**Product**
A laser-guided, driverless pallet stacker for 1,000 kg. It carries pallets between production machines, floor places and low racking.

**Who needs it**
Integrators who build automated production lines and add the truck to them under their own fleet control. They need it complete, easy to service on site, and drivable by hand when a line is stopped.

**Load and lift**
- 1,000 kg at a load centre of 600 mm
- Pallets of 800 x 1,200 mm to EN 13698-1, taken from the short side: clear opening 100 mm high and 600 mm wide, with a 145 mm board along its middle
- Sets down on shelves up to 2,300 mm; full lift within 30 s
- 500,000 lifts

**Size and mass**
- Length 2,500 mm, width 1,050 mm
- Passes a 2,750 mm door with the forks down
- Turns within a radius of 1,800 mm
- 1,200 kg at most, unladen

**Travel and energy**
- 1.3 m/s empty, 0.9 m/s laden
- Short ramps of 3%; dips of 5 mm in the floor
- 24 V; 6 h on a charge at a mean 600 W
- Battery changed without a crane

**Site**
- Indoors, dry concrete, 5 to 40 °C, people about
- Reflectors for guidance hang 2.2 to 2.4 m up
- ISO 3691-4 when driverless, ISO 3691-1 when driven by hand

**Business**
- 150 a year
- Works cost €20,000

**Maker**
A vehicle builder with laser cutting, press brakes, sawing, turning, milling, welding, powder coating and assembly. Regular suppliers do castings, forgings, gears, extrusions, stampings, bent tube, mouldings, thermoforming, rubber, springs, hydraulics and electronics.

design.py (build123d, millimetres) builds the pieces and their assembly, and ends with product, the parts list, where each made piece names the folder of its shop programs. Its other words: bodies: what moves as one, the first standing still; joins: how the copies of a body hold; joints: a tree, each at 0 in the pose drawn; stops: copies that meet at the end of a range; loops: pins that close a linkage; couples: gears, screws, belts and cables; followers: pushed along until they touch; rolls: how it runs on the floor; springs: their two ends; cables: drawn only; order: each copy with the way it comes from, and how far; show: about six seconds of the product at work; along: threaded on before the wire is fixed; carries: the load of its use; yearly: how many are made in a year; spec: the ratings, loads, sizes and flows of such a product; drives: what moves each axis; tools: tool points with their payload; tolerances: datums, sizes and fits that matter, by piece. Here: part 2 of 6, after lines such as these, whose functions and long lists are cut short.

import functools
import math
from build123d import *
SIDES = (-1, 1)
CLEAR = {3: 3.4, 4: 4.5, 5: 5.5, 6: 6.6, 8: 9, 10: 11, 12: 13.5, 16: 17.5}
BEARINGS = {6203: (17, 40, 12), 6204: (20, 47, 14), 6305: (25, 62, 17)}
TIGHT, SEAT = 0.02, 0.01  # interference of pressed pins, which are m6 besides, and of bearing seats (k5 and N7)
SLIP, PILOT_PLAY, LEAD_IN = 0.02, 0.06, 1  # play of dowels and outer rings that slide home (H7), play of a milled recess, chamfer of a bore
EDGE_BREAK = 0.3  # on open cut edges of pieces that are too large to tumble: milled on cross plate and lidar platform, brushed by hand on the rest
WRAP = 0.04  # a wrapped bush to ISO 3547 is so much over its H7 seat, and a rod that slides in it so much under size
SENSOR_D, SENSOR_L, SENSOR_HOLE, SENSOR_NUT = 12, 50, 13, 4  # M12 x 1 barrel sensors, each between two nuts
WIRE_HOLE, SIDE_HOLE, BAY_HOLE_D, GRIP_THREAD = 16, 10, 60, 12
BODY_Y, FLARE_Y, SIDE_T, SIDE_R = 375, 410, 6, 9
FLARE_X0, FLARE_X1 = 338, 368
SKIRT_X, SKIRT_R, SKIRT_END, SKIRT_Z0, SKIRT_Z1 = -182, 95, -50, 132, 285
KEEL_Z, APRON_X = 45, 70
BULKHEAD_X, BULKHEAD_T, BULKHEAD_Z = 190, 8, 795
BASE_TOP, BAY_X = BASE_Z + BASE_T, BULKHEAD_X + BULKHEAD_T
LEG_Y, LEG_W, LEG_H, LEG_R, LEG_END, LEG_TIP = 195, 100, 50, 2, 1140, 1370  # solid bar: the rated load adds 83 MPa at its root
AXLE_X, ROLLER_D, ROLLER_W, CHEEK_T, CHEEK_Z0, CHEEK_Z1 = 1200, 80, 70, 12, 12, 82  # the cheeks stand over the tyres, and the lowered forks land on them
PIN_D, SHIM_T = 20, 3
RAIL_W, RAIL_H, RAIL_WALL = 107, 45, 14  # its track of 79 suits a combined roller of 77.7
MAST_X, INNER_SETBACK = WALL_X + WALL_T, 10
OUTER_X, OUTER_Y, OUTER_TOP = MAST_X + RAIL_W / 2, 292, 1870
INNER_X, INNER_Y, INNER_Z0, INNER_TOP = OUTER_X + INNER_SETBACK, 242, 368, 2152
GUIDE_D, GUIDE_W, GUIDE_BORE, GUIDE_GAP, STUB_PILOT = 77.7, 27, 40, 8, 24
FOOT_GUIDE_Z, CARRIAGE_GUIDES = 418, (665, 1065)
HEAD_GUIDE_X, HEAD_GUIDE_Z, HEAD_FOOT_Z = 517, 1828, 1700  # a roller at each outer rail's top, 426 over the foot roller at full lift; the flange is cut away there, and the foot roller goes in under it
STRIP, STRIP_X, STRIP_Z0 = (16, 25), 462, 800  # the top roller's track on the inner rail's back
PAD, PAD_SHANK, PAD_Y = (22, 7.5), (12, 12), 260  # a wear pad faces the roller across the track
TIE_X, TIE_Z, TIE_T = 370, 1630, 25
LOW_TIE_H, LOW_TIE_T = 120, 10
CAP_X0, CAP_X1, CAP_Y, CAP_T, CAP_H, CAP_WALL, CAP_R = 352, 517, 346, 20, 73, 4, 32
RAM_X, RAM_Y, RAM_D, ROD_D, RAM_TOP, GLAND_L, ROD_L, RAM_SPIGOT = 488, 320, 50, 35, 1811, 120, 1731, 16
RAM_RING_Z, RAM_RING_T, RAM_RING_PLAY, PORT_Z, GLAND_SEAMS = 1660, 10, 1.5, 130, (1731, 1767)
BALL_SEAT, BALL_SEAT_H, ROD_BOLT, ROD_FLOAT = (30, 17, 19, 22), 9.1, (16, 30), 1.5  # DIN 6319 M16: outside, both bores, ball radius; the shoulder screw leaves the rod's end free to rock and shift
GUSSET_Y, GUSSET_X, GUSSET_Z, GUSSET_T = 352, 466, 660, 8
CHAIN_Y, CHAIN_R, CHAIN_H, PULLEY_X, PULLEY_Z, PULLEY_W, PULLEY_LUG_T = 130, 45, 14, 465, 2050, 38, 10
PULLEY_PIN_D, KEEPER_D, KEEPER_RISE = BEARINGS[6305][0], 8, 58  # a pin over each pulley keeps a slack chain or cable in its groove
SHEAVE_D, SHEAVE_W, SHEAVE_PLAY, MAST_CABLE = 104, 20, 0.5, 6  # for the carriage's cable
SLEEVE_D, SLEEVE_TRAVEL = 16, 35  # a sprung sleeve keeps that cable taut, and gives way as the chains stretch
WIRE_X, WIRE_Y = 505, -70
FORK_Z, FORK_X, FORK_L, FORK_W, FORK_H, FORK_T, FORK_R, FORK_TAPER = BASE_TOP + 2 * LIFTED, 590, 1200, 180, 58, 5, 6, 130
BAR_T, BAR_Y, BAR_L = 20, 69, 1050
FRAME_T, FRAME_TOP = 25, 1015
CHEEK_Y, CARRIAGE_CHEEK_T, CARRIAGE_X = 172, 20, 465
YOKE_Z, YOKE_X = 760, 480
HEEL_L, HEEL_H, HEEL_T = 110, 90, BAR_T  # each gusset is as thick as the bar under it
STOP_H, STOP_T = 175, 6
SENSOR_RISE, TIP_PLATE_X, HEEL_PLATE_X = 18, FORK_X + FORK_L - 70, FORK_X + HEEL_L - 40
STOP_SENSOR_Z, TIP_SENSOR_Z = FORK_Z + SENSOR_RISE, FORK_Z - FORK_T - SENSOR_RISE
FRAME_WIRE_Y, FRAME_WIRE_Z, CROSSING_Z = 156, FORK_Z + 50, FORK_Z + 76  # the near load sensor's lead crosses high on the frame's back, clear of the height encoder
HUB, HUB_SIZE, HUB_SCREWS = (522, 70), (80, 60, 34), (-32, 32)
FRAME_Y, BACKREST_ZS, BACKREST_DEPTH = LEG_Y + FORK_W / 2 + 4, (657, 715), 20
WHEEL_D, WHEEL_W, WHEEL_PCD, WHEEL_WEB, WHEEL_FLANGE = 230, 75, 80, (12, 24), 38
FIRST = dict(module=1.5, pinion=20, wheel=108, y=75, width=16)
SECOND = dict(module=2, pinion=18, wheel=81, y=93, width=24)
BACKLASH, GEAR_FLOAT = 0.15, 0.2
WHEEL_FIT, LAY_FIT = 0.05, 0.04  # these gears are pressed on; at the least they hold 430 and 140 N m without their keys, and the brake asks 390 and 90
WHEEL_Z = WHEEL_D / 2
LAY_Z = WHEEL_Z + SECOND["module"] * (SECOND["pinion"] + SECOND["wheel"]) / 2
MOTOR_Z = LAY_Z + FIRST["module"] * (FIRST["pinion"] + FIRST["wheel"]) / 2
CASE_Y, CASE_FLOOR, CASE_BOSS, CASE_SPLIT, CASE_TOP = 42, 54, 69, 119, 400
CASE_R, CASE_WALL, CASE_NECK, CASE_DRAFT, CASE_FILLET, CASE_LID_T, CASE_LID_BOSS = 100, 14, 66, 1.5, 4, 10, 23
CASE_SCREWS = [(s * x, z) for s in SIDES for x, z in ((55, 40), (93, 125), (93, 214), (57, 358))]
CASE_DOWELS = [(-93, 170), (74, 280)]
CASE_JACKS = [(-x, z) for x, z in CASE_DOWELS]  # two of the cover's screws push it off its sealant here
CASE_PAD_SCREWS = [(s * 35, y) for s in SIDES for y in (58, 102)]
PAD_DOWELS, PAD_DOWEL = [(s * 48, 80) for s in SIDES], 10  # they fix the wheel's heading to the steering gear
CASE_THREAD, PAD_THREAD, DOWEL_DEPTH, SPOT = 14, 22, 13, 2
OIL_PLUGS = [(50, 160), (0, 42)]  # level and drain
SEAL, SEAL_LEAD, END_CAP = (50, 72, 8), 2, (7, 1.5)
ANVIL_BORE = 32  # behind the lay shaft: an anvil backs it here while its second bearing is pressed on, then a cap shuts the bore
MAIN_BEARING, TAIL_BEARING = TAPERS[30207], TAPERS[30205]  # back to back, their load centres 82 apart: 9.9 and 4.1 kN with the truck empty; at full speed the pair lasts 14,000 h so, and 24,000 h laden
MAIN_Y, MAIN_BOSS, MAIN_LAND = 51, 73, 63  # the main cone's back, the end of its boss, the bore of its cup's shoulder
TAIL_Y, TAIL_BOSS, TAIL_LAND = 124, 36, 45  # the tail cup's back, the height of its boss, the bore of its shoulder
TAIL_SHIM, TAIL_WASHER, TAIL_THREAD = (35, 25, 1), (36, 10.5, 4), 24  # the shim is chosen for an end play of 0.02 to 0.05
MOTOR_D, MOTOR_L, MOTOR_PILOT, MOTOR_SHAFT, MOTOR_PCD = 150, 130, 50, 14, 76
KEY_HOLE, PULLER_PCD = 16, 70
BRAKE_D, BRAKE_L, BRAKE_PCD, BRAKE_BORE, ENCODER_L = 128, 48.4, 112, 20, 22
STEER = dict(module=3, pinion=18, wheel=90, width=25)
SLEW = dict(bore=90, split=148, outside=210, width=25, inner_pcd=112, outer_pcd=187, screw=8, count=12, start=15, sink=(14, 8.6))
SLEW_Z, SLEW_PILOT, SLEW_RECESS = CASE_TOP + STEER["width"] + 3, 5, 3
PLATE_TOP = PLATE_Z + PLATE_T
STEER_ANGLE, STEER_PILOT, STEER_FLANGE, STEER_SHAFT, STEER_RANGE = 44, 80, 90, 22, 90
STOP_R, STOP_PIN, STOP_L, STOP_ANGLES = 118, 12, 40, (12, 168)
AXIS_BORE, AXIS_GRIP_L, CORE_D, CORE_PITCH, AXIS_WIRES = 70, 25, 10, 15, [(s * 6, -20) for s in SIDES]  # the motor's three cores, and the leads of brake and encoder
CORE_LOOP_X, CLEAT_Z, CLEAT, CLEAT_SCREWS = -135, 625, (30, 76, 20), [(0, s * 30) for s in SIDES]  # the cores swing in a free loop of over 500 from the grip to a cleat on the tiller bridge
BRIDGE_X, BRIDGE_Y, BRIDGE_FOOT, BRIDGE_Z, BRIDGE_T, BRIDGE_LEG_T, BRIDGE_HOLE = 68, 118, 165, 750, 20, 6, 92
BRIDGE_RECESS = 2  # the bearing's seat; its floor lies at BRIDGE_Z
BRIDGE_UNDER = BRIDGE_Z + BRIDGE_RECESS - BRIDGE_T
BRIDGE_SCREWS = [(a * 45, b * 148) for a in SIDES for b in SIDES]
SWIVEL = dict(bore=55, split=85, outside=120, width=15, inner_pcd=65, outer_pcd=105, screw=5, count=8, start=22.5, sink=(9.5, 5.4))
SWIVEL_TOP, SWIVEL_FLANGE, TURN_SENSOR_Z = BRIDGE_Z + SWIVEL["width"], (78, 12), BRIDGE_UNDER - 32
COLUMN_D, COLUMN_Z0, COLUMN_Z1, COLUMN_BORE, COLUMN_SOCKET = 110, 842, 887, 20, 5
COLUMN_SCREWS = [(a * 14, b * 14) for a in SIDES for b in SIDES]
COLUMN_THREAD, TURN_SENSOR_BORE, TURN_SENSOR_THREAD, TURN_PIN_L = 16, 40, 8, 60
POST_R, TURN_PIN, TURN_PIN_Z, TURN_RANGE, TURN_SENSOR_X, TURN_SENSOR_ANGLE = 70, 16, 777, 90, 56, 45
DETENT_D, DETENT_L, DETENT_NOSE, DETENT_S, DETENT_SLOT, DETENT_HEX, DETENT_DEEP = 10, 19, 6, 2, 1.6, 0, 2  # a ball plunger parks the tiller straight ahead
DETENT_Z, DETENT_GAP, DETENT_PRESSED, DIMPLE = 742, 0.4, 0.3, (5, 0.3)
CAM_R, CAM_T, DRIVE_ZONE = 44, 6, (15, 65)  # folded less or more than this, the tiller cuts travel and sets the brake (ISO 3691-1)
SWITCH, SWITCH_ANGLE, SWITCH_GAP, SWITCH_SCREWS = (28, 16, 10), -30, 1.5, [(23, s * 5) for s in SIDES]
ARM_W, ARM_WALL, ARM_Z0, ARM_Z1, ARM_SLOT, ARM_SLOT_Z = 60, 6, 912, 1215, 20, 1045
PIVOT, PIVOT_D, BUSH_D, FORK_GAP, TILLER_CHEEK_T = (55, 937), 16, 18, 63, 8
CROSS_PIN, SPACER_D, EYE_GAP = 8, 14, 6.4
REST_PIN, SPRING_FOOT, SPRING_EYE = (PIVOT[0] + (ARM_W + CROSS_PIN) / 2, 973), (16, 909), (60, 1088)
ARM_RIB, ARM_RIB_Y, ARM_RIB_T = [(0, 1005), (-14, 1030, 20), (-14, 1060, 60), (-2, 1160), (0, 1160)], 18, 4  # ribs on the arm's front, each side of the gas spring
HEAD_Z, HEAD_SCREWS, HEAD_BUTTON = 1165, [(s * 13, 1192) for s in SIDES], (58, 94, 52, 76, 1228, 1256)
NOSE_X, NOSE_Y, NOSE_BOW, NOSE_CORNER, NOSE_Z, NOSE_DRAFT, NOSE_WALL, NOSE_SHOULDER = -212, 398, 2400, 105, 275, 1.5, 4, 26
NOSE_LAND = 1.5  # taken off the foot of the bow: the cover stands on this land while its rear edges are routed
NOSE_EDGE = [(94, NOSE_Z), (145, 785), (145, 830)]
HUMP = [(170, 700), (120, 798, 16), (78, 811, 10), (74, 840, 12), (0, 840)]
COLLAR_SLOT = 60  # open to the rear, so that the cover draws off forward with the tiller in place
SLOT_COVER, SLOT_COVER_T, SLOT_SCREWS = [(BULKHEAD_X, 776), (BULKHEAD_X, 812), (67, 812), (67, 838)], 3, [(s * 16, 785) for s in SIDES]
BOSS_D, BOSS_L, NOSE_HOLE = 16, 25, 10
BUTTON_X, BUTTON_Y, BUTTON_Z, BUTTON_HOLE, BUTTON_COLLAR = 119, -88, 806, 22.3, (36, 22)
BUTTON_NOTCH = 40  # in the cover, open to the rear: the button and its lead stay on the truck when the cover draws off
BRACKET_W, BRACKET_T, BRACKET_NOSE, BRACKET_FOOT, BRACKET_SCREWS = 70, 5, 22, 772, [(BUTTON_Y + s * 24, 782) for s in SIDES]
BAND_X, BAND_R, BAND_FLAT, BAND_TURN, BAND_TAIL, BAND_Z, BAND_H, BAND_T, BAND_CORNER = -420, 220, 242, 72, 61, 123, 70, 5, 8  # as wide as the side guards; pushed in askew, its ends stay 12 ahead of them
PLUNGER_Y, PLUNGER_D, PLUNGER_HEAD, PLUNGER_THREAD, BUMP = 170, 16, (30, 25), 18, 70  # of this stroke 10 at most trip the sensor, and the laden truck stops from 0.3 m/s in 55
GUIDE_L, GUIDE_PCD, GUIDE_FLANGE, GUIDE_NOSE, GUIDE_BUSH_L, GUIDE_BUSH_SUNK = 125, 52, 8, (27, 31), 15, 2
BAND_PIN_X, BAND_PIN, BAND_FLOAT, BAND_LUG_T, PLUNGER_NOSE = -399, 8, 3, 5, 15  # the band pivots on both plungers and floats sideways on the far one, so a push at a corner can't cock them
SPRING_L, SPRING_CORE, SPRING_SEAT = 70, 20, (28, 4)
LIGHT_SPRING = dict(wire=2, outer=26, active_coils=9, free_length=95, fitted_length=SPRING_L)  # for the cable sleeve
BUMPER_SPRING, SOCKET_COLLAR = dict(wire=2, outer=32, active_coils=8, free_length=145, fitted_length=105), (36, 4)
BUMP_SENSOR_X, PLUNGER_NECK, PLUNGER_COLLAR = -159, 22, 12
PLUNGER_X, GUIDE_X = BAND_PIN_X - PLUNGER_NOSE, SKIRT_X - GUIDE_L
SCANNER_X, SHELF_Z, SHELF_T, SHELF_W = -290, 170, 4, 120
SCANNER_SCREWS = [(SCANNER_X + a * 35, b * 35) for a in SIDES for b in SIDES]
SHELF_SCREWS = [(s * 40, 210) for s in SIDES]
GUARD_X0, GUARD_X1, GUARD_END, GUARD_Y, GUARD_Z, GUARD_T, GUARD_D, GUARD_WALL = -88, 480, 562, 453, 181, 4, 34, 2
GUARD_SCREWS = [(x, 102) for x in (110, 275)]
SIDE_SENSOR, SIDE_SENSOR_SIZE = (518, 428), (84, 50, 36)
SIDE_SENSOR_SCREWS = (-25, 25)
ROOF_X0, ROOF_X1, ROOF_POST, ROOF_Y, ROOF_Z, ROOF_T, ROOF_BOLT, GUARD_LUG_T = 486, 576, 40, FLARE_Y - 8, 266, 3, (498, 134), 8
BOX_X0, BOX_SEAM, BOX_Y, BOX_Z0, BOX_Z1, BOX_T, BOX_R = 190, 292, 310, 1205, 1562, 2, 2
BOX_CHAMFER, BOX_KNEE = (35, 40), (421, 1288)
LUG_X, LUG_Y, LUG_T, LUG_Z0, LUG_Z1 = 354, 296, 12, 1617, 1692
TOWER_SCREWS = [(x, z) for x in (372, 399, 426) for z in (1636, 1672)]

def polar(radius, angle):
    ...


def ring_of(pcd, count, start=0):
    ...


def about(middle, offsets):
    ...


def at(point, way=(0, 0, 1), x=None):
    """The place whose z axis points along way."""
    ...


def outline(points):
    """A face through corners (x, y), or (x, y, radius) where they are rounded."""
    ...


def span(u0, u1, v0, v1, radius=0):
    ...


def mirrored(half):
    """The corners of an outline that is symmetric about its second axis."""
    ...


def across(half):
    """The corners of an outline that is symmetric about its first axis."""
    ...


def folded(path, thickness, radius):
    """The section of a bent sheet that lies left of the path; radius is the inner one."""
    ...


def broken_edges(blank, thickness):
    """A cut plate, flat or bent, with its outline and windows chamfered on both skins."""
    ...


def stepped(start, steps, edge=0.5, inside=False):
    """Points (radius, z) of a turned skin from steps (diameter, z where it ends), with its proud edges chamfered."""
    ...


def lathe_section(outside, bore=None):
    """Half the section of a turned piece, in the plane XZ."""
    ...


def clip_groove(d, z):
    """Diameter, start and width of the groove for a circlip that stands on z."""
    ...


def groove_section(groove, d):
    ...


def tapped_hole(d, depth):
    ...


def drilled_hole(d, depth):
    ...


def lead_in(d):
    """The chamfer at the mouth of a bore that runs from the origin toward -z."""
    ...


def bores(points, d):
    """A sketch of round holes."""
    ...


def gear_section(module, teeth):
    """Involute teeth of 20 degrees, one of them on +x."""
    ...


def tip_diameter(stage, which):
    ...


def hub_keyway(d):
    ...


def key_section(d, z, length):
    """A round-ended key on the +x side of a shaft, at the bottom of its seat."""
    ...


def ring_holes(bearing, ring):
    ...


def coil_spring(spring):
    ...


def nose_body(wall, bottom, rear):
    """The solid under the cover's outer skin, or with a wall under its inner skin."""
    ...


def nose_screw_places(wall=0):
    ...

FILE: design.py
def make_nose_cover():
    with BuildPart() as cover:
        add(nose_body(0, NOSE_Z, 200))
        add(nose_body(NOSE_WALL, NOSE_Z - 10, 210), mode=Mode.SUBTRACT)
        extrude(Plane.XZ * outline([*NOSE_EDGE, (220, NOSE_EDGE[-1][1]), (220, NOSE_Z)]), NOSE_Y + 1, both=True, mode=Mode.SUBTRACT)
        split(bisect_by=Plane.YZ.offset(NOSE_X + NOSE_LAND))
        extrude(Plane.XY.offset(HUMP[0][1]) * span(-COLLAR_SLOT / 2, 220, -COLLAR_SLOT / 2, COLLAR_SLOT / 2, COLLAR_SLOT / 2), 150, mode=Mode.SUBTRACT)
        extrude(Plane((BUTTON_X, BUTTON_Y, HUMP[0][1])) * span(-BUTTON_NOTCH / 2, 100, -BUTTON_NOTCH / 2, BUTTON_NOTCH / 2, BUTTON_NOTCH / 2), 150, mode=Mode.SUBTRACT)
        with Locations(*nose_screw_places()):
            Cylinder(NOSE_HOLE / 2, 4 * NOSE_WALL, mode=Mode.SUBTRACT)
    return cover.part


def make_slot_cover():
    """Stays on the bulkhead and fills the nose cover's slot behind the tiller."""
    with BuildPart() as cover:
        extrude(Plane.XZ * folded(SLOT_COVER, SLOT_COVER_T, SLOT_COVER_T), COLLAR_SLOT / 2 - 2, both=True)
        extrude(Plane.YZ.offset(BULKHEAD_X) * bores(SLOT_SCREWS, CLEAR[6] + 1), -SLOT_COVER_T, mode=Mode.SUBTRACT)
    return cover.part


def make_button_bracket():
    """Carries the stop button from the bulkhead, just under the cover's roof."""
    nose, back = BUTTON_X - BRACKET_NOSE, BAY_X + BRACKET_T
    with BuildPart() as bracket:
        extrude(Plane.XZ.offset(-BUTTON_Y) * folded([(back, BRACKET_FOOT), (back, BUTTON_Z), (nose, BUTTON_Z)], BRACKET_T, BRACKET_T), BRACKET_W / 2, both=True)
        fillet(bracket.edges().filter_by(Axis.Z).group_by(Axis.X)[0], 12)
        extrude(Plane.XY.offset(BUTTON_Z) * bores([(BUTTON_X, BUTTON_Y)], BUTTON_HOLE), -BRACKET_T, mode=Mode.SUBTRACT)
        extrude(Plane.YZ.offset(BAY_X) * bores(BRACKET_SCREWS, CLEAR[6]), BRACKET_T, mode=Mode.SUBTRACT)
    return bracket.part


# ---------------------------------------------------------------- mast

def rail_section():
    # Channel of S355 with one wall thickness, where a rolled mast profile has thicker flanges than web
    return outline(mirrored([(RAIL_W / 2, 0), (RAIL_W / 2, RAIL_H), (RAIL_W / 2 - RAIL_WALL, RAIL_H), (RAIL_W / 2 - RAIL_WALL, RAIL_WALL)]))


@functools.cache
def make_near_outer_rail():
    with BuildPart() as rail:
        extrude(rail_section(), HEAD_FOOT_Z - BASE_TOP)
    return rail.part


def make_far_outer_rail():
    return mirror(make_near_outer_rail(), Plane.XZ)


@functools.cache
def make_near_rail_head():
    """The outer rail's top, less one flange. The mill can't take a whole rail, so this length is butt-welded on"""
    high, roller = OUTER_TOP - HEAD_FOOT_Z, HEAD_GUIDE_Z - HEAD_FOOT_Z
    with BuildPart() as head:
        extrude(rail_section(), high)
        extrude(span(0, RAIL_W, RAIL_WALL, RAIL_H), high, mode=Mode.SUBTRACT)
        extrude(Plane.XZ * bores([(HEAD_GUIDE_X - OUTER_X, roller)], STUB_PILOT + 0.2), -RAIL_WALL, mode=Mode.SUBTRACT)
        extrude(Plane.YZ * bores([(OUTER_Y - PAD_Y, roller)], PAD_SHANK[0]), -RAIL_W, mode=Mode.SUBTRACT)
    return head.part


def make_far_rail_head():
    return mirror(make_near_rail_head(), Plane.XZ)


@functools.cache
def make_near_inner_rail():
    with BuildPart() as rail:
        extrude(rail_section(), INNER_TOP - INNER_Z0)
        extrude(Plane.XZ * bores([(OUTER_X - INNER_X, FOOT_GUIDE_Z - INNER_Z0)], STUB_PILOT + 0.2), -RAIL_WALL, mode=Mode.SUBTRACT)
    return rail.part


def make_far_inner_rail():
    return mirror(make_near_inner_rail(), Plane.XZ)


@functools.cache
def make_guide_strip():
    """Its weld on the roller's side is dressed flush."""
    with BuildPart() as strip:
        with BuildSketch():
            Rectangle(*STRIP)
        extrude(amount=INNER_TOP - STRIP_Z0)
    return strip.part


PAD_SKIN = stepped(-PAD_SHANK[1], [(PAD_SHANK[0] + 0.08, 0), PAD], 1)


@functools.cache
def make_wear_pad():
    """Takes the inner mast when it rocks back, unladen."""
    with BuildPart() as pad:
        revolve(lathe_section(PAD_SKIN), Axis.Z)
    return pad.part


def top_tie_blank():
    with BuildPart() as tie:
        with BuildSketch():
            add(span(TIE_X, MAST_X, -LUG_Y, LUG_Y))
            add(bores([(PULLEY_X - CHAIN_R, s * CHAIN_Y) for s in SIDES], CLEAR[16]), mode=Mode.SUBTRACT)
            add(bores([(PULLEY_X - CHAIN_R, 0)], GRIP_THREAD), mode=Mode.SUBTRACT)
        extrude(amount=TIE_T)
    return tie.part


def make_top_tie():
    return broken_edges(top_tie_blank(), TIE_T)


@functools.cache
def make_tower_lug():
    with BuildPart() as lug:
        with BuildSketch():
            add(span(LUG_X, MAST_X + 4, LUG_Z0, LUG_Z1, 4))
            add(bores(TOWER_SCREWS, 8), mode=Mode.SUBTRACT)
        extrude(amount=LUG_T)
    return lug.part


@functools.cache
def make_cylinder_ring():
    """Steadies the top of a lift cylinder."""
    back = RAM_Y - OUTER_Y
    with BuildPart() as ring:
        with BuildSketch():
            add(outline(mirrored([(36, -back), (36, 36, 35)])))
            Circle(RAM_D / 2 + RAM_RING_PLAY, mode=Mode.SUBTRACT)
            add(span(-16, 16, -back - 1, 0), mode=Mode.SUBTRACT)
        extrude(amount=RAM_RING_T)
    return ring.part


def mast_gusset_blank():
    with BuildPart() as gusset:
        extrude(outline([(MAST_X, BASE_TOP), (GUSSET_X, BASE_TOP), (GUSSET_X, GUSSET_Z, 22), (MAST_X, GUSSET_Z)]), GUSSET_T)
    return gusset.part


@functools.cache
def make_mast_gusset():
    return broken_edges(mast_gusset_blank(), GUSSET_T)


def low_tie_blank():
    with BuildPart() as tie:
        extrude(span(RAIL_H - INNER_Y, INNER_Y - RAIL_H, INNER_Z0, INNER_Z0 + LOW_TIE_H), LOW_TIE_T)
    return tie.part


def make_low_tie():
    return broken_edges(low_tie_blank(), LOW_TIE_T)


def cap_plate_blank():
    half, back = CAP_Y - CAP_WALL, INNER_X + RAIL_W / 2
    with BuildPart() as plate:
        with BuildSketch():
            add(outline(across([(CAP_X0 + CAP_WALL, half, CAP_R + 1), (CAP_X1, half), (CAP_X1, INNER_Y + 10, 8), (back, INNER_Y + 10, 4)])))
            add(bores([(RAM_X, s * RAM_Y) for s in SIDES], ROD_BOLT[0] + 2 * ROD_FLOAT), mode=Mode.SUBTRACT)
        extrude(amount=CAP_T)
    return plate.part


def make_cap_plate():
    return broken_edges(cap_plate_blank(), CAP_T)


def cap_skirt_blank():
    with BuildPart() as skirt:
        extrude(folded(across([(CAP_X1, CAP_Y), (CAP_X0, CAP_Y)]), CAP_WALL, CAP_R), CAP_H)
    return skirt.part


def make_cap_skirt():
    return broken_edges(cap_skirt_blank(), CAP_WALL)


@functools.cache
def make_pulley_lug():
    with BuildPart() as lug:
        with BuildSketch():
            add(outline(mirrored([(35, -35, 34), (35, INNER_TOP - PULLEY_Z)])))
            Circle(PULLEY_PIN_D / 2, mode=Mode.SUBTRACT)
            add(bores([(0, KEEPER_RISE)], KEEPER_D - TIGHT), mode=Mode.SUBTRACT)
        extrude(amount=PULLEY_LUG_T)
    return lug.part


STUB_SKIN = stepped(-10, [(STUB_PILOT, 0), (GUIDE_BORE + 10, GUIDE_GAP), (GUIDE_BORE + 2 * TIGHT, GUIDE_GAP + GUIDE_W - 4)], 1)


@functools.cache
def make_roller_stub():
    with BuildPart() as stub:
        revolve(lathe_section(STUB_SKIN), Axis.Z)
    return stub.part


PULLEY_SKIN, PULLEY_GROOVE = stepped(0, [(2 * CHAIN_R + 10, PULLEY_W)], 1), (2 * CHAIN_R - CHAIN_H, 4, PULLEY_W - 8)
PULLEY_SEAT, PULLEY_SEAT_L = BEARINGS[6305][1] - SEAT, BEARINGS[6305][2]  # one bearing each side of the chain's line: 5.6 kN each, of a static rating of 11.6
PULLEY_BORE = stepped(0, [(PULLEY_SEAT, PULLEY_SEAT_L), (55, PULLEY_W - PULLEY_SEAT_L), (PULLEY_SEAT, PULLEY_W)], inside=True)
SHEAVE_SKIN, SHEAVE_BORE = stepped(0, [(SHEAVE_D, SHEAVE_W)], 1), stepped(0, [(PULLEY_PIN_D + 0.1, SHEAVE_W)], inside=True)
SHEAVE_GROOVE = (2 * CHAIN_R - MAST_CABLE, (SHEAVE_W - MAST_CABLE - 1) / 2, MAST_CABLE + 1)


@functools.cache
def make_chain_pulley():
    with BuildPart() as pulley:
        revolve(lathe_section(PULLEY_SKIN, PULLEY_BORE), Axis.Z)
        revolve(groove_section(PULLEY_GROOVE, 2 * CHAIN_R + 10), Axis.Z, mode=Mode.SUBTRACT)
    return pulley.part


def make_cable_sheave():
    with BuildPart() as sheave:
        revolve(lathe_section(SHEAVE_SKIN, SHEAVE_BORE), Axis.Z)
        revolve(groove_section(SHEAVE_GROOVE, SHEAVE_D), Axis.Z, mode=Mode.SUBTRACT)
    return sheave.part


def pin_skin(d, grip):
    """A headed pin. Its head lies below z = 0; the seat under it is pressed into the first lug and keeps it from turning."""
    return stepped(-3, [(d + 6, 0), (d + 2 * TIGHT, 7), (d - TIGHT, grip + 4.5)])


def pin_groove(d, grip):
    return clip_groove(d, grip + 0.5)


PULLEY_GAP, SHEAVE_GAP = PULLEY_W + 2 * SHIM_T, SHEAVE_W + 2 * SHEAVE_PLAY
PULLEY_GRIP, SHEAVE_GRIP = (gap + 2 * PULLEY_LUG_T for gap in (PULLEY_GAP, SHEAVE_GAP))


def headed_pin(d, grip):
    with BuildPart() as pin:
        revolve(lathe_section(pin_skin(d, grip)), Axis.Z)
        revolve(groove_section(pin_groove(d, grip), d), Axis.Z, mode=Mode.SUBTRACT)
    return pin.part


@functools.cache
def make_pulley_pin():
    return headed_pin(PULLEY_PIN_D, PULLEY_GRIP)


def make_sheave_pin():
    return headed_pin(PULLEY_PIN_D, SHEAVE_GRIP)


@functools.cache
def make_roller_axle():
    return headed_pin(PIN_D, LEG_W)


def sleeve(outside, bore, length):
    with BuildPart() as part:
        Cylinder(outside / 2, length, align=(Align.CENTER, Align.CENTER, Align.MIN))
        Hole(bore / 2)
    return part.part


BEARING_SPACER, PULLEY_SPACER = (27, 21, ROLLER_W - 2 * BEARINGS[6204][2]), (32, 26, PULLEY_W - 2 * PULLEY_SEAT_L)  # outside, bore, length


@functools.cache
def make_bearing_spacer():
    return sleeve(*BEARING_SPACER)


@functools.cache
def make_pulley_spacer():
    return sleeve(*PULLEY_SPACER)


# ---------------------------------------------------------------- carriage

FORK_Z0 = FORK_Z - FORK_H


def carriage_frame_blank():
    inner, notch = LEG_Y - FORK_W / 2, BAR_Y - BAR_T / 2 - 1
    with BuildPart() as frame:
        with BuildSketch():
            add(outline(mirrored([(inner - 4, FORK_Z + 10, 6), (inner - 4, FORK_Z0), (LEG_Y - notch, FORK_Z0), (LEG_Y - notch, FORK_Z - FORK_T - 1, 3), (LEG_Y + notch, FORK_Z - FORK_T - 1, 3), (LEG_Y + notch, FORK_Z0), (FRAME_Y, FORK_Z0), (FRAME_Y, FRAME_TOP, 25)])))
            add(span(25 - CHEEK_Y, CHEEK_Y - 25, YOKE_Z + 45, FRAME_TOP - 70, 25), mode=Mode.SUBTRACT)
            add(bores([(s * FRAME_WIRE_Y, FRAME_WIRE_Z) for s in SIDES], WIRE_HOLE), mode=Mode.SUBTRACT)
        extrude(amount=FRAME_T)
        with Locations(*[at((s * FRAME_Y, z, FRAME_T / 2), (s, 0, 0)) for s in SIDES for z in BACKREST_ZS]):
            add(tapped_hole(12, BACKREST_DEPTH), mode=Mode.SUBTRACT)
    return frame.part


def make_carriage_frame():
    return broken_edges(carriage_frame_blank(), FRAME_T)


def carriage_cheek_blank():
    rear, foot, top = FORK_X - FRAME_T, FORK_Z + 10, CARRIAGE_GUIDES[1] + 32
    with BuildPart() as cheek:
        with BuildSketch():
            add(outline([(CARRIAGE_X, foot, 10), (rear, foot), (rear, FRAME_TOP), (INNER_X + 28, top, 20), (CARRIAGE_X, top, 25)]))
            add(bores([(INNER_X, z) for z in CARRIAGE_GUIDES], STUB_PILOT + 0.2), mode=Mode.SUBTRACT)
        extrude(amount=CARRIAGE_CHEEK_T)
    return cheek.part


@functools.cache
def make_carriage_cheek():
    return broken_edges(carriage_cheek_blank(), CARRIAGE_CHEEK_T)


def make_chain_yoke():
    with BuildPart() as yoke:
        with BuildSketch():
            add(span(YOKE_X, FORK_X - FRAME_T, -CHEEK_Y, CHEEK_Y))
            add(bores([(PULLEY_X + CHAIN_R, s * CHAIN_Y) for s in SIDES], CLEAR[16]), mode=Mode.SUBTRACT)
            add(bores([(PULLEY_X + CHAIN_R, 0)], SLEEVE_D + 0.25), mode=Mode.SUBTRACT)
            add(bores([(WIRE_X, WIRE_Y), *about(HUB, [(0, y) for y in HUB_SCREWS])], 6), mode=Mode.SUBTRACT)
        extrude(amount=TIE_T)
    return yoke.part


SLEEVE_Z, SLEEVE_TOP, SLEEVE_BORE, SLEEVE_THREAD = YOKE_Z - SPRING_L - SPRING_SEAT[1], YOKE_Z + TIE_T + 16, GRIP_THREAD - 1.5, 13
SLEEVE_SKIN = stepped(SLEEVE_Z, [(SPRING_SEAT[0], YOKE_Z - SPRING_L), (SPRING_CORE, YOKE_Z - SLEEVE_TRAVEL), (SLEEVE_D, SLEEVE_TOP)])
SLEEVE_GROOVE = clip_groove(SLEEVE_D, YOKE_Z + TIE_T - 0.1)


def make_cable_sleeve():
    """The gland in its top grips the carriage's cable; a spring under the yoke draws it down."""
    with BuildPart() as tube:
        revolve(lathe_section(SLEEVE_SKIN), Axis.Z)
        revolve(groove_section(SLEEVE_GROOVE, SLEEVE_D), Axis.Z, mode=Mode.SUBTRACT)
        with Locations((0, 0, SLEEVE_TOP)):
            CounterBoreHole(SLEEVE_BORE / 2, GRIP_THREAD / 2, SLEEVE_THREAD, SLEEVE_TOP - SLEEVE_Z)
    return tube.part


def make_cable_spring():
    return coil_spring(LIGHT_SPRING)


def fork_blank():
    with BuildPart() as fork:
        extrude(Plane.YZ * folded(mirrored([(FORK_W / 2, -FORK_H), (FORK_W / 2, 0)]), FORK_T, FORK_R), FORK_L)
        extrude(Plane.XZ * outline([(FORK_L - FORK_TAPER, -FORK_H), (FORK_L, -FORK_H), (FORK_L, -36)]), FORK_W, both=True, mode=Mode.SUBTRACT)
    return fork.part


@functools.cache
def make_fork():
    return broken_edges(fork_blank(), FORK_T)


def fork_bar_blank():
    depth = FORK_H - FORK_T - 1
    with BuildPart() as bar:
        extrude(outline([(0, 0), (0, -depth), (BAR_L - 250, -depth), (BAR_L, -22), (BAR_L, 0)]), BAR_T)
    return bar.part


@functools.cache
def make_fork_bar():
    return broken_edges(fork_bar_blank(), BAR_T)


@functools.cache
def make_sensor_plate():
    """One under each fork's tip and one on its heel."""
    with BuildPart() as plate:
        with BuildSketch():
            add(outline(mirrored([(40, -17, 8), (40, SENSOR_RISE)])))
            Circle(SENSOR_HOLE / 2, mode=Mode.SUBTRACT)
        extrude(amount=STOP_T)
    return plate.part


@functools.cache
def make_heel_gusset():
    with BuildPart() as gusset:
        extrude(outline([(0, 0), (HEEL_L, 0), (HEEL_L, HEEL_H, 18), (0, HEEL_H)]), HEEL_T)
    return gusset.part


@functools.cache
def make_load_stop():
    with BuildPart() as stop:
        with BuildSketch():
            add(outline(mirrored([(FORK_W / 2, FORK_Z + 6, 15), (FORK_W / 2, FORK_Z + STOP_H, 45)])))
            add(span(-SENSOR_D, SENSOR_D, FORK_Z - SENSOR_D, STOP_SENSOR_Z + SENSOR_D, SENSOR_D), mode=Mode.SUBTRACT)  # the load sensor looks through here
        extrude(amount=STOP_T)
    return stop.part


# ---------------------------------------------------------------- traction drive
# Shafts and gears are drawn along their own z, which lies along the product's y.

FIRST_END, SECOND_END = FIRST["y"] + FIRST["width"], SECOND["y"] + SECOND["width"]
MAIN_SEAT, TAIL_END = MAIN_Y + MAIN_BEARING[2], TAIL_Y + TAIL_BEARING[2]  # the main cup's back, and the tail cone's
HUB_END = TAIL_END - TAIL_BEARING[3] - TAIL_SHIM[2]  # the shaft's bolt draws tail cone, shim and wheel gear against its shoulder
MOTOR_SCREWS = ring_of(MOTOR_PCD, 4)

KEY_HOLES = ring_of(2 * (MOTOR_Z - LAY_Z) - MOTOR_PCD, 2, 90)  # in the lay gear: the lowest motor screw comes out through either
PULLER_HOLES = ring_of(PULLER_PCD, 2, 90)  # M10, in the wheel gear
WHEEL_SHAFT_END = TAIL_END - 0.75
WHEEL_SHAFT_SKIN = [*stepped(16, [(44.9, WHEEL_WEB[1]), (105, WHEEL_FLANGE), (SEAL[0], MAIN_Y)])[:-2], (SEAL[0] / 2, MAIN_Y - SEAL_LEAD), (SEAL[0] / 2 - SEAL_LEAD, MAIN_Y), ((35 + SEAT) / 2, MAIN_Y),
                    *stepped(MAIN_Y, [(35 + SEAT, FIRST["y"] - 1.5), (31, SECOND["y"]), (28 + WHEEL_FIT, TAIL_Y), (25 + SEAT, WHEEL_SHAFT_END)])[2:]]
WHEEL_KEY, LAY_KEY, MOTOR_KEY, STEER_KEY = (28, 105, 20), (20, 80, 18), (MOTOR_SHAFT, 83, 14), (STEER_SHAFT, CASE_TOP + 14, 20)  # shaft, middle, length
BRAKE_KEY = (BRAKE_BORE, CASE_Y - MOTOR_L - 10, 18)
LAY_SHAFT_SKIN = stepped(CASE_BOSS - 11.5, [(17 + SEAT, CASE_BOSS), (20 + LAY_FIT, FIRST_END + 1), (tip_diameter(SECOND, "pinion"), SECOND_END + 1), (22, CASE_SPLIT), (17 + SEAT, CASE_SPLIT + 11.5)], 0.3)
GEARS = {"motor pinion": (FIRST, "pinion", MOTOR_SHAFT, [(tip_diameter(FIRST, "pinion"), FIRST_END + 1)], FIRST["y"] - 1),
         "lay gear": (FIRST, "wheel", 20, [(24, CASE_BOSS + 2), (40, FIRST["y"]), (tip_diameter(FIRST, "wheel"), FIRST_END), (30, FIRST_END + 1)], CASE_BOSS + GEAR_FLOAT),
         "wheel gear": (SECOND, "wheel", 28, [(tip_diameter(SECOND, "wheel"), SECOND_END), (40, HUB_END)], SECOND["y"]),
         "steering pinion": (STEER, "pinion", STEER_SHAFT, [(tip_diameter(STEER, "pinion"), CASE_TOP + STEER["width"] + 2)], CASE_TOP + 1)}  # stage, which, bore, steps, start
STEERING_GEAR_SKIN = stepped(CASE_TOP, [(tip_diameter(STEER, "wheel"), CASE_TOP + STEER["width"]), (SLEW["split"] - 12, SLEW_Z), (SLEW["bore"] - 0.04, SLEW_Z + SLEW_PILOT)])
STEERING_GEAR_BORE = stepped(CASE_TOP, [(AXIS_BORE, SLEW_Z + SLEW_PILOT)], 1, inside=True)


def gear_skins(name):
    _, _, bore, steps, start = GEARS[name]
    return stepped(start, steps, 0.3), stepped(start, [(bore, steps[-1][1])], inside=True)


def tooth_gaps(stage, which, z):
    """What the hob takes out of a blank, as a face at height z."""
    return Plane.XY.offset(z) * Face(Wire.make_circle(tip_diameter(stage, which) / 2 + 2), [gear_section(stage["module"], stage[which]).outer_wire()])


def keyed_gear(name, holes=None):
    stage, which, bore, steps, start = GEARS[name]
    with BuildPart() as gear:
        revolve(lathe_section(*gear_skins(name)), Axis.Z)
        extrude(tooth_gaps(stage, which, start), steps[-1][1] - start, dir=(0, 0, 1), mode=Mode.SUBTRACT)
        extrude(Plane.XY.offset(start) * hub_keyway(bore), steps[-1][1] - start, mode=Mode.SUBTRACT)
        if holes:
            extrude(Plane.XY.offset(start) * holes, steps[-1][1] - start, mode=Mode.SUBTRACT)
    return gear.part


def make_motor_pinion():
    return keyed_gear("motor pinion")


def make_lay_gear():
    return keyed_gear("lay gear", bores(KEY_HOLES, KEY_HOLE))


def make_wheel_gear():
    return keyed_gear("wheel gear", bores(PULLER_HOLES, 10))


def make_steering_pinion():
    return keyed_gear("steering pinion")


def make_lay_shaft():
    with BuildPart() as shaft:
        revolve(lathe_section(LAY_SHAFT_SKIN), Axis.Z)
        extrude(tooth_gaps(SECOND, "pinion", FIRST_END), CASE_SPLIT - FIRST_END, dir=(0, 0, 1), mode=Mode.SUBTRACT)
        extrude(key_section(*LAY_KEY), 5, mode=Mode.SUBTRACT)
    return shaft.part


def make_wheel_shaft():
    with BuildPart() as shaft:
        revolve(lathe_section(WHEEL_SHAFT_SKIN), Axis.Z)
        with Locations((0, 0, WHEEL_SHAFT_END)):
            add(tapped_hole(10, TAIL_THREAD), mode=Mode.SUBTRACT)
        extrude(key_section(*WHEEL_KEY), 5, mode=Mode.SUBTRACT)
        with PolarLocations(WHEEL_PCD / 2, 5):
            Hole(5, 100)
    return shaft.part


def make_steering_gear():
    top = CASE_TOP + STEER["width"]
    with BuildPart() as gear:
        revolve(lathe_section(STEERING_GEAR_SKIN, STEERING_GEAR_BORE), Axis.Z)
        extrude(tooth_gaps(STEER, "wheel", CASE_TOP), STEER["width"], dir=(0, 0, 1), mode=Mode.SUBTRACT)
        with Locations(*[(x, y, SLEW_Z) for x, y in CASE_PAD_SCREWS]):
            CounterBoreHole(CLEAR[10] / 2, 9, SLEW_Z - top + 11, 40)
        with Locations(*[(x, y, top) for x, y in ring_holes(SLEW, "inner")]):
            Hole(4, 40)
        with Locations((0, -STOP_R, top)):
            Hole((STOP_PIN - TIGHT) / 2, 40)
        with Locations(*[(x, y, top) for x, y in PAD_DOWELS]):
            Hole((PAD_DOWEL + SLIP) / 2, 40)
    return gear.part


def case_outline(inset, top):
    """The gear case seen along the axle, in x and z: round about both big gears, then a neck for the motor."""
    r = CASE_R - inset
    return outline(mirrored([(r, WHEEL_Z - r, r), (r, LAY_Z + 35 - inset / 4, 80 - inset), (CASE_NECK - inset, MOTOR_Z - inset / 4, 30 + inset), (CASE_NECK - inset, top, 12)]))


CASE_DEPTH = CASE_SPLIT - CASE_Y
CASE_ROOM_TOP, CASE_LID_TOP = MOTOR_Z + 53, MOTOR_Z + 67
CASE_BOSSES = [(WHEEL_Z, 48, MAIN_BOSS), (LAY_Z, 30, CASE_BOSS)]  # height, radius and end
CASE_MOUTHS = [(LAY_Z, BEARINGS[6203][1] + SLIP, CASE_BOSS, 1), (WHEEL_Z, MAIN_BEARING[1] - SEAT, CASE_Y, -1), (LAY_Z, ANVIL_BORE, CASE_Y, -1), (MOTOR_Z, MOTOR_PILOT, CASE_Y, -1)]  # height, bore, its mouth, the way it looks


def case_room():
    """The room for the gears, narrowing by the draft toward the floor."""
    with BuildPart() as room:
        with BuildSketch():
            add(case_outline(CASE_WALL, CASE_ROOM_TOP))
        extrude(amount=CASE_FLOOR - CASE_SPLIT, taper=CASE_DRAFT)
        for z, radius, end in CASE_BOSSES:
            with Locations((0, z, CASE_FLOOR - CASE_SPLIT)):
                Cone(radius + 1, radius, end - CASE_FLOOR, align=(Align.CENTER, Align.CENTER, Align.MIN), mode=Mode.SUBTRACT)
        fillet(room.faces().sort_by(Axis.Z)[0].edges(), CASE_FILLET)
    return room.part


def make_gear_case():
    """Drawn with its joint face on z = 0 and its floor below; its y is the height above the ground."""
    with BuildPart() as case:
        extrude(case_outline(0, CASE_TOP + 4), -CASE_DEPTH, taper=CASE_DRAFT)
        with Locations((0, CASE_TOP + 10, 0)):
            Box(2 * CASE_R, 20, 3 * CASE_DEPTH, mode=Mode.SUBTRACT)
        add(case_room(), mode=Mode.SUBTRACT)
        with Locations(at((0, WHEEL_Z, -CASE_DEPTH), (0, 0, -1))):
            CounterBoreHole(MAIN_LAND / 2, (MAIN_BEARING[1] - SEAT) / 2, MAIN_SEAT - CASE_Y, CASE_DEPTH)
        with Locations((0, LAY_Z, 0)):
            CounterBoreHole(ANVIL_BORE / 2, (BEARINGS[6203][1] + SLIP) / 2, CASE_SPLIT - CASE_BOSS + BEARINGS[6203][2], CASE_DEPTH)
        with Locations((0, MOTOR_Z, 0)):
            Hole(MOTOR_PILOT / 2)
            with Locations(*MOTOR_SCREWS):
                CounterBoreHole(CLEAR[8] / 2, 8, CASE_SPLIT - CASE_FLOOR + SPOT)
        for z, d, y, way in CASE_MOUTHS:
            with Locations(at((0, z, y - CASE_SPLIT), (0, 0, way))):
                add(lead_in(d), mode=Mode.SUBTRACT)
        with Locations(*CASE_SCREWS):
            add(tapped_hole(6, CASE_THREAD), mode=Mode.SUBTRACT)
        with Locations(*CASE_DOWELS):
            add(drilled_hole(6 - SEAT, DOWEL_DEPTH), mode=Mode.SUBTRACT)
        with Locations(*[at((-x, CASE_TOP, y - CASE_SPLIT), (0, 1, 0)) for x, y in CASE_PAD_SCREWS]):
            add(tapped_hole(10, PAD_THREAD), mode=Mode.SUBTRACT)
        with Locations(*[at((-x, CASE_TOP, y - CASE_SPLIT), (0, 1, 0)) for x, y in PAD_DOWELS]):
            add(drilled_hole(PAD_DOWEL - SEAT, DOWEL_DEPTH), mode=Mode.SUBTRACT)
    return case.part


LID_BOSSES = [(WHEEL_Z, 37, TAIL_BOSS), (LAY_Z, 30, CASE_LID_BOSS)]  # height, radius and end


def gear_cover_body():
    with BuildPart() as body:
        extrude(case_outline(0, CASE_LID_TOP), CASE_LID_T, taper=CASE_DRAFT)
        for z, radius, end in LID_BOSSES:
            with Locations((0, z, CASE_LID_T)):
                Cone(radius + 2, radius, end - CASE_LID_T, align=(Align.CENTER, Align.CENTER, Align.MIN))
        extrude(Plane.XY.offset(CASE_LID_T) * span(-5, 5, WHEEL_Z + 20, CASE_ROOM_TOP - 10, 4), 8, taper=5)  # rib
        fillet([e for e in body.faces().filter_by(Plane.XY).group_by(Axis.Z)[1][0].inner_wires()[0].edges()], 3)
    return body.part


def make_gear_cover():
    with BuildPart() as cover:
        add(gear_cover_body())
        _, seat, width = BEARINGS[6203]
        with Locations(at((0, LAY_Z, 0), (0, 0, -1))):
            CounterBoreHole(seat / 2 - 4, (seat + SLIP) / 2, width + 0.2, width + 1.2)
            add(lead_in(seat + SLIP), mode=Mode.SUBTRACT)
        with Locations((0, WHEEL_Z, TAIL_BOSS)):
            CounterBoreHole(TAIL_LAND / 2, (TAIL_BEARING[1] - SEAT) / 2, CASE_SPLIT + TAIL_BOSS - TAIL_Y)
            add(lead_in(TAIL_BEARING[1] - SEAT), mode=Mode.SUBTRACT)
        with Locations((0, 0, CASE_LID_T)):
            with Locations(*CASE_SCREWS):
                CounterBoreHole(CLEAR[6] / 2, 6, SPOT)
            with Locations(*CASE_DOWELS):
                Hole((6 + SLIP) / 2)
            with Locations(*CASE_JACKS):
                Hole(3)
            with Locations(*OIL_PLUGS):
                CounterBoreHole(6, 10, SPOT)
    return cover.part


# ---------------------------------------------------------------- tiller

TURN_STOP = TURN_RANGE + math.degrees(math.asin(TURN_PIN / POST_R))
SHAFT_TOP = COLUMN_Z0 + COLUMN_SOCKET
TILLER_SHAFT_SKIN = stepped(TURN_SENSOR_Z - 2, [(TURN_SENSOR_BORE - 0.05, BRIDGE_Z - SWIVEL_FLANGE[1]), (SWIVEL_FLANGE[0], BRIDGE_Z), (SWIVEL["bore"] - 0.04, SHAFT_TOP)])
TILLER_SHAFT_BORE = stepped(TURN_SENSOR_Z - 2, [(COLUMN_BORE, SHAFT_TOP)], 1, inside=True)
COLUMN_SKIN = stepped(COLUMN_Z0, [(COLUMN_D, COLUMN_Z1)], 1.5)
COLUMN_INSIDE = stepped(COLUMN_Z0, [(SWIVEL["bore"], SHAFT_TOP), (COLUMN_BORE, COLUMN_Z1)], 1, inside=True)
TILLER_GRIP = FORK_GAP + 2 * TILLER_CHEEK_T


def fold_range():
    """The angle at which the arm lies on the spacers of the gas spring's foot."""
    u, v = PIVOT[0] - SPRING_FOOT[0], PIVOT[1] - SPRING_FOOT[1]
    return round(math.degrees(math.atan2(v, u) + math.acos((ARM_W + SPACER_D) / 2 / math.hypot(u, v))), 1)


TURN_SENSOR_SCREWS = ring_of(2 * TURN_SENSOR_X, 2, TURN_SENSOR_ANGLE)


def bridge_blank():
    with BuildPart() as blank:
        with BuildSketch(Plane.XY.offset(BRIDGE_UNDER)):
            RectangleRounded(2 * BRIDGE_X, 2 * (BRIDGE_Y + 2 * BRIDGE_LEG_T), 6)
            Circle(BRIDGE_HOLE / 2, mode=Mode.SUBTRACT)
            add(bores([polar(POST_R, s * TURN_STOP) for s in SIDES], TURN_PIN - TIGHT), mode=Mode.SUBTRACT)
        extrude(amount=BRIDGE_T)
    return blank.part


def make_tiller_bridge():
    """Stands over the slewing bearing and carries the tiller."""
    with BuildPart() as bridge:
        add(bridge_blank())
        extrude(Plane.XY.offset(BRIDGE_Z) * bores([(0, 0)], SWIVEL["outside"] + PILOT_PLAY), BRIDGE_RECESS, mode=Mode.SUBTRACT)
        extrude(Plane.XY.offset(BRIDGE_UNDER) * bores(ring_holes(SWIVEL, "outer"), 5), BRIDGE_T, mode=Mode.SUBTRACT)
        extrude(Plane.YZ * bores([(0, DETENT_Z)], DETENT_D), -BRIDGE_X, mode=Mode.SUBTRACT)
        with Locations(*[at((x, y, BRIDGE_UNDER), (0, 0, -1)) for x, y in TURN_SENSOR_SCREWS]):
            add(tapped_hole(4, TURN_SENSOR_THREAD), mode=Mode.SUBTRACT)
    return bridge.part


@functools.cache
def make_bridge_leg():
    """Welded under the bridge and screwed to the drive plate."""
    with BuildPart() as leg:
        extrude(Plane.YZ * folded([(BRIDGE_FOOT, PLATE_TOP + BRIDGE_LEG_T), (BRIDGE_Y, PLATE_TOP + BRIDGE_LEG_T), (BRIDGE_Y, BRIDGE_UNDER)], BRIDGE_LEG_T, SIDE_R), BRIDGE_X, both=True)
        extrude(Plane.XY.offset(PLATE_TOP) * bores(BRIDGE_SCREWS, CLEAR[8]), BRIDGE_LEG_T, mode=Mode.SUBTRACT)
        extrude(Plane.XZ * bores(about((0, CLEAT_Z), CLEAT_SCREWS), 6), -BRIDGE_FOOT, mode=Mode.SUBTRACT)
    return leg.part


def make_tiller_shaft():
    with BuildPart() as shaft:
        revolve(lathe_section(TILLER_SHAFT_SKIN, TILLER_SHAFT_BORE), Axis.Z)
        with Locations(*[(x, y, SHAFT_TOP) for x, y in COLUMN_SCREWS]):
            add(tapped_hole(8, COLUMN_THREAD), mode=Mode.SUBTRACT)
        extrude(Plane.XY.offset(BRIDGE_Z) * bores(ring_holes(SWIVEL, "inner"), CLEAR[5]), -SWIVEL_FLANGE[1], mode=Mode.SUBTRACT)
        extrude(Plane.YZ * bores([(0, TURN_PIN_Z)], TURN_PIN - TIGHT), SWIVEL["bore"], mode=Mode.SUBTRACT)
        with Locations(at((-SWIVEL_FLANGE[0] / 2, 0, DETENT_Z), (-1, 0, 0))):
            add(drilled_hole(*DIMPLE), mode=Mode.SUBTRACT)
    return shaft.part


def make_tiller_column():
    with BuildPart() as column:
        revolve(lathe_section(COLUMN_SKIN, COLUMN_INSIDE), Axis.Z)
        with Locations(*[(x, y, COLUMN_Z1) for x, y in COLUMN_SCREWS]):
            CounterBoreHole(CLEAR[8] / 2, 7.5, 9, 60)
    return column.part


SWITCH_SEAT = Pos(*PIVOT) * Rot(0, 0, SWITCH_ANGLE) * Pos(CAM_R + SWITCH_GAP, 0)  # the middle of its face, on the cheek


@functools.cache
def make_tiller_cheek():
    with BuildPart() as cheek:
        with BuildSketch():
            add(outline([(-55, COLUMN_Z1), (132, COLUMN_Z1, 5), (124, 1003, 60), (32, 1003, 45), (-55, 906, 12)]))
            add(bores([PIVOT], PIVOT_D), mode=Mode.SUBTRACT)
            add(bores([REST_PIN, SPRING_FOOT], CROSS_PIN - TIGHT), mode=Mode.SUBTRACT)
            add(SWITCH_SEAT * bores(SWITCH_SCREWS, CLEAR[3]), mode=Mode.SUBTRACT)
        extrude(amount=TILLER_CHEEK_T)
    return cheek.part


def make_tiller_arm():
    """Drawn about its pivot."""
    rise = lambda z: z - PIVOT[1]
    eye = (SPRING_EYE[0] - PIVOT[0], rise(SPRING_EYE[1]))
    with BuildPart() as arm:
        with BuildSketch(Plane.XY.offset(rise(ARM_Z0))):
            RectangleRounded(ARM_W, ARM_W, ARM_WALL + 2)
            RectangleRounded(ARM_W - 2 * ARM_WALL, ARM_W - 2 * ARM_WALL, 2, mode=Mode.SUBTRACT)
        extrude(amount=ARM_Z1 - ARM_Z0)
        extrude(Plane.YZ * span(-ARM_SLOT / 2, ARM_SLOT / 2, rise(ARM_Z0) - ARM_SLOT, rise(ARM_SLOT_Z), ARM_SLOT / 2), -ARM_W, mode=Mode.SUBTRACT)  # for the gas spring
        extrude(Plane.XZ * bores([(0, 0)], BUSH_D), ARM_W, both=True, mode=Mode.SUBTRACT)
        extrude(Plane.XZ * bores([eye], CROSS_PIN - TIGHT), ARM_W, both=True, mode=Mode.SUBTRACT)
        extrude(Plane.YZ * bores([(y, rise(z)) for y, z in HEAD_SCREWS], 6), -ARM_W, mode=Mode.SUBTRACT)
    return arm.part


@functools.cache
def make_arm_rib():
    with BuildPart() as rib:
        extrude(outline(ARM_RIB), ARM_RIB_T)
    return rib.part


def make_tiller_cam():
    """Welded under the arm's near wall and drawn about its pivot; it covers the fold switch in the drive zone only."""
    with BuildPart() as cam:
        with BuildSketch():
            add(outline([(0, 0), *[polar(2 * CAM_R, SWITCH_ANGLE - fold) for fold in DRIVE_ZONE]]))
            Circle(CAM_R, mode=Mode.INTERSECT)
            add(span(-CAM_R, CAM_R, ARM_Z0 - PIVOT[1], CAM_R), mode=Mode.SUBTRACT)
        extrude(amount=CAM_T)
    return cam.part


def make_tiller_pin():
    return headed_pin(PIVOT_D, TILLER_GRIP)


FOOT_SPACER, EYE_SPACER = ((SPACER_D, CROSS_PIN + 0.2, (gap - EYE_GAP) / 2) for gap in (FORK_GAP - 0.2, ARM_W - 2 * ARM_WALL - 0.4))


@functools.cache
def make_foot_spacer():
    return sleeve(*FOOT_SPACER)


@functools.cache
def make_eye_spacer():
    return sleeve(*EYE_SPACER)


# ---------------------------------------------------------------- bumper and guards

GUIDE_SKIN = stepped(0, [(68, GUIDE_FLANGE), (SOCKET_COLLAR[0], GUIDE_L - GUIDE_NOSE[1]), (GUIDE_NOSE[0], GUIDE_L)])  # the spring sits on the shoulder behind its nose
GUIDE_INSIDE = stepped(0, [(BUSH_D, GUIDE_L)], inside=True)
PLUNGER_L = SKIRT_X + SIDE_T - PLUNGER_X
PLUNGER_SKIN = stepped(0, [(PLUNGER_D - WRAP, PLUNGER_L)], 1)
BUMPER_SEAT_X = GUIDE_X + GUIDE_NOSE[1]
SOCKET_SEAT, SOCKET_L = BUMPER_SEAT_X - BUMPER_SPRING["fitted_length"] - PLUNGER_X, GUIDE_X - BUMP - PLUNGER_X
SOCKET_SKIN = stepped(0, [(SPRING_CORE, SOCKET_SEAT - SOCKET_COLLAR[1]), (SOCKET_COLLAR[0], SOCKET_SEAT), (GUIDE_NOSE[0], SOCKET_L)])
SOCKET_BORE = stepped(0, [(PLUNGER_D, SOCKET_L)], 0.3, inside=True)
PLUNGER_HEAD_SKIN, PLUNGER_HEAD_BORE = stepped(0, [(PLUNGER_HEAD[0], PLUNGER_COLLAR), (PLUNGER_NECK, PLUNGER_HEAD[1])]), stepped(0, [(CLEAR[8], PLUNGER_HEAD[1])], 0)


def bumper_band_blank():
    reach = BAND_R * math.tan(math.radians(BAND_TURN / 2))
    tail = polar(reach + BAND_TAIL, 90 - BAND_TURN)
    with BuildPart() as band:
        extrude(folded(across([(BAND_X + tail[0], BAND_FLAT + reach + tail[1]), (BAND_X, BAND_FLAT + reach)]), BAND_T, BAND_R - BAND_T), BAND_H / 2, both=True)
        fillet(band.edges().filter_by(lambda e: abs(e.length - BAND_T) < 0.01), BAND_CORNER)
    return band.part


def make_bumper_band():
    return broken_edges(bumper_band_blank(), BAND_T)


def band_lug(eye):
    """Drawn about its pin."""
    root = BAND_X + BAND_T - BAND_PIN_X
    with BuildPart() as lug:
        with BuildSketch():
            add(outline(across([(root, 15), (12, 12, 8)])))
            add(eye, mode=Mode.SUBTRACT)
        extrude(amount=BAND_LUG_T)
    return lug.part


BAND_EYE = BAND_PIN + 0.25


@functools.cache
def make_band_lug():
    return band_lug(Circle(BAND_EYE / 2))


@functools.cache
def make_slotted_band_lug():
    return band_lug(SlotCenterToCenter(2 * BAND_FLOAT, BAND_EYE, rotation=90))


@functools.cache
def make_bumper_socket():
    """Pinned on a plunger's nose. Its collar seats the spring, its end lands flat on the guide's nose, clear of the bush, and its front rim stops the band's swing."""
    with BuildPart() as socket:
        revolve(lathe_section(SOCKET_SKIN, SOCKET_BORE), Axis.Z)
        extrude(Plane.YZ * bores([(0, PLUNGER_NOSE)], BAND_EYE), SPRING_CORE, both=True, mode=Mode.SUBTRACT)
    return socket.part


@functools.cache
def make_bumper_guide():
    with BuildPart() as guide:
        revolve(lathe_section(GUIDE_SKIN, GUIDE_INSIDE), Axis.Z)
        with PolarLocations(GUIDE_PCD / 2, 3):
            Hole(CLEAR[6] / 2, 10)
    return guide.part


@functools.cache
def make_bumper_plunger():
    with BuildPart() as plunger:
        revolve(lathe_section(PLUNGER_SKIN), Axis.Z)
        extrude(Plane.YZ * bores([(0, PLUNGER_NOSE)], BAND_PIN - TIGHT), PLUNGER_D, both=True, mode=Mode.SUBTRACT)
        with Locations((0, 0, PLUNGER_L)):
            add(tapped_hole(8, PLUNGER_THREAD), mode=Mode.SUBTRACT)
    return plunger.part


@functools.cache
def make_plunger_head():
    """Stops the bumper against the skirt. Its collar leaves the sensor after 4 mm of travel, and a broken lead reads the same."""
    with BuildPart() as head:
        revolve(lathe_section(PLUNGER_HEAD_SKIN, PLUNGER_HEAD_BORE), Axis.Z)
    return head.part


@functools.cache
def make_bumper_spring():
    return coil_spring(BUMPER_SPRING)


def band_swing():
    """The angle at which the band's back meets the sockets' rims; from there one plunger draws the other in."""
    rim = SPRING_CORE / 2 - 0.5
    return round(math.degrees(math.atan2(rim, PLUNGER_NOSE) - math.acos((BAND_PIN_X - BAND_X - BAND_T) / math.hypot(rim, PLUNGER_NOSE))), 1)


def make_scanner_shelf():
    with BuildPart() as shelf:
        extrude(Plane.XZ * folded([(SCANNER_X - 52, SHELF_Z - SHELF_T), (SKIRT_X, SHELF_Z - SHELF_T), (SKIRT_X, SHELF_Z + 56)], SHELF_T, SHELF_T), SHELF_W / 2, both=True)
        extrude(Plane.XY.offset(SHELF_Z) * bores(SCANNER_SCREWS, CLEAR[5]), -SHELF_T, mode=Mode.SUBTRACT)
        extrude(Plane.YZ.offset(SKIRT_X) * bores(SHELF_SCREWS, CLEAR[6]), -SHELF_T, mode=Mode.SUBTRACT)
    return shelf.part


def near_guard_shelf_blank():
    x0, x1, edge = APRON_X + 5, FLARE_X0 - 14, -BODY_Y - 3 * GUARD_T
    with BuildPart() as shelf:
        extrude(Plane.YZ.offset(x0) * folded([(-BODY_Y, 85), (-BODY_Y, GUARD_Z), (-GUARD_Y, GUARD_Z)], GUARD_T, GUARD_T), x1 - x0)
        with BuildSketch(Plane.XY.offset(GUARD_Z - GUARD_T)):
            add(outline([(GUARD_X0, -GUARD_Y), (GUARD_END, -GUARD_Y, 10), (GUARD_END, -ROOF_Y, 8), (MAST_X + 12, -ROOF_Y), (MAST_X + 4, -FLARE_Y - 1), (FLARE_X1 - 2, -FLARE_Y - 1), (x1 + 20, edge), (x0 - 5, edge), (x0 - 5, -BODY_Y - 1), (GUARD_X0, -BODY_Y - 1)]))
            add(bores([(SIDE_SENSOR[0] + u, -SIDE_SENSOR[1]) for u in SIDE_SENSOR_SCREWS], CLEAR[4]), mode=Mode.SUBTRACT)
        extrude(amount=GUARD_T)
        extrude(Plane.XZ.offset(BODY_Y) * bores(GUARD_SCREWS, CLEAR[6]), GUARD_T, mode=Mode.SUBTRACT)
    return shelf.part


@functools.cache
def make_near_guard_shelf():
    return broken_edges(near_guard_shelf_blank(), GUARD_T)


def far_guard_shelf_blank():
    return mirror(near_guard_shelf_blank(), Plane.XZ)


def make_far_guard_shelf():
    return broken_edges(far_guard_shelf_blank(), GUARD_T)


@functools.cache
def make_near_sensor_roof():
    """Shields the side sensor; its post is welded to the guard shelf, and bolts the shelf's end to the chassis."""
    post = -ROOF_Y + ROOF_T
    with BuildPart() as roof:
        extrude(Plane.YZ.offset(ROOF_X0) * folded([(post, ROOF_BOLT[1] - 14), (post, ROOF_Z), (-GUARD_Y, ROOF_Z)], ROOF_T, ROOF_T), ROOF_POST)
        extrude(Plane.XY.offset(ROOF_Z) * outline([(ROOF_X0, -GUARD_Y), (ROOF_X1, -GUARD_Y, 12), (ROOF_X1, post - 3 * ROOF_T, 12), (ROOF_X0, post - 3 * ROOF_T)]), -ROOF_T)
        extrude(Plane.XZ * bores([ROOF_BOLT], CLEAR[6] + 1.4), ROOF_Y, mode=Mode.SUBTRACT)
    return roof.part


def make_far_sensor_roof():
    return mirror(make_near_sensor_roof(), Plane.XZ)


@functools.cache
def make_guard_lug():
    x, z = ROOF_BOLT
    with BuildPart() as lug:
        with BuildSketch():
            add(outline([(x - 14, BASE_TOP), (x + 14, BASE_TOP), (x + 14, z + 14, 6), (x - 14, z + 14, 6)]))
            add(bores([ROOF_BOLT], 6), mode=Mode.SUBTRACT)
        extrude(amount=GUARD_LUG_T)
    return lug.part


@functools.cache
def make_guard_rail():
    with BuildPart() as rail:
        add(sleeve(GUARD_D, GUARD_D - 2 * GUARD_WALL, GUARD_X1 - GUARD_X0))
        chamfer(rail.edges().filter_by(GeomType.CIRCLE), EDGE_BREAK)
    return rail.part


# ---------------------------------------------------------------- electrics' plates, control box and tower

BOX_BACK = [(BOX_SEAM, BOX_Z0), (BOX_KNEE[0], BOX_Z0), (MAST_X, BOX_KNEE[1]), (MAST_X, BOX_Z1), (BOX_SEAM, BOX_Z1)]
BOX_FRONT = across([(BOX_SEAM - 1, BOX_Y), (BOX_X0 + BOX_CHAMFER[0], BOX_Y), (BOX_X0, BOX_Y - BOX_CHAMFER[1])])
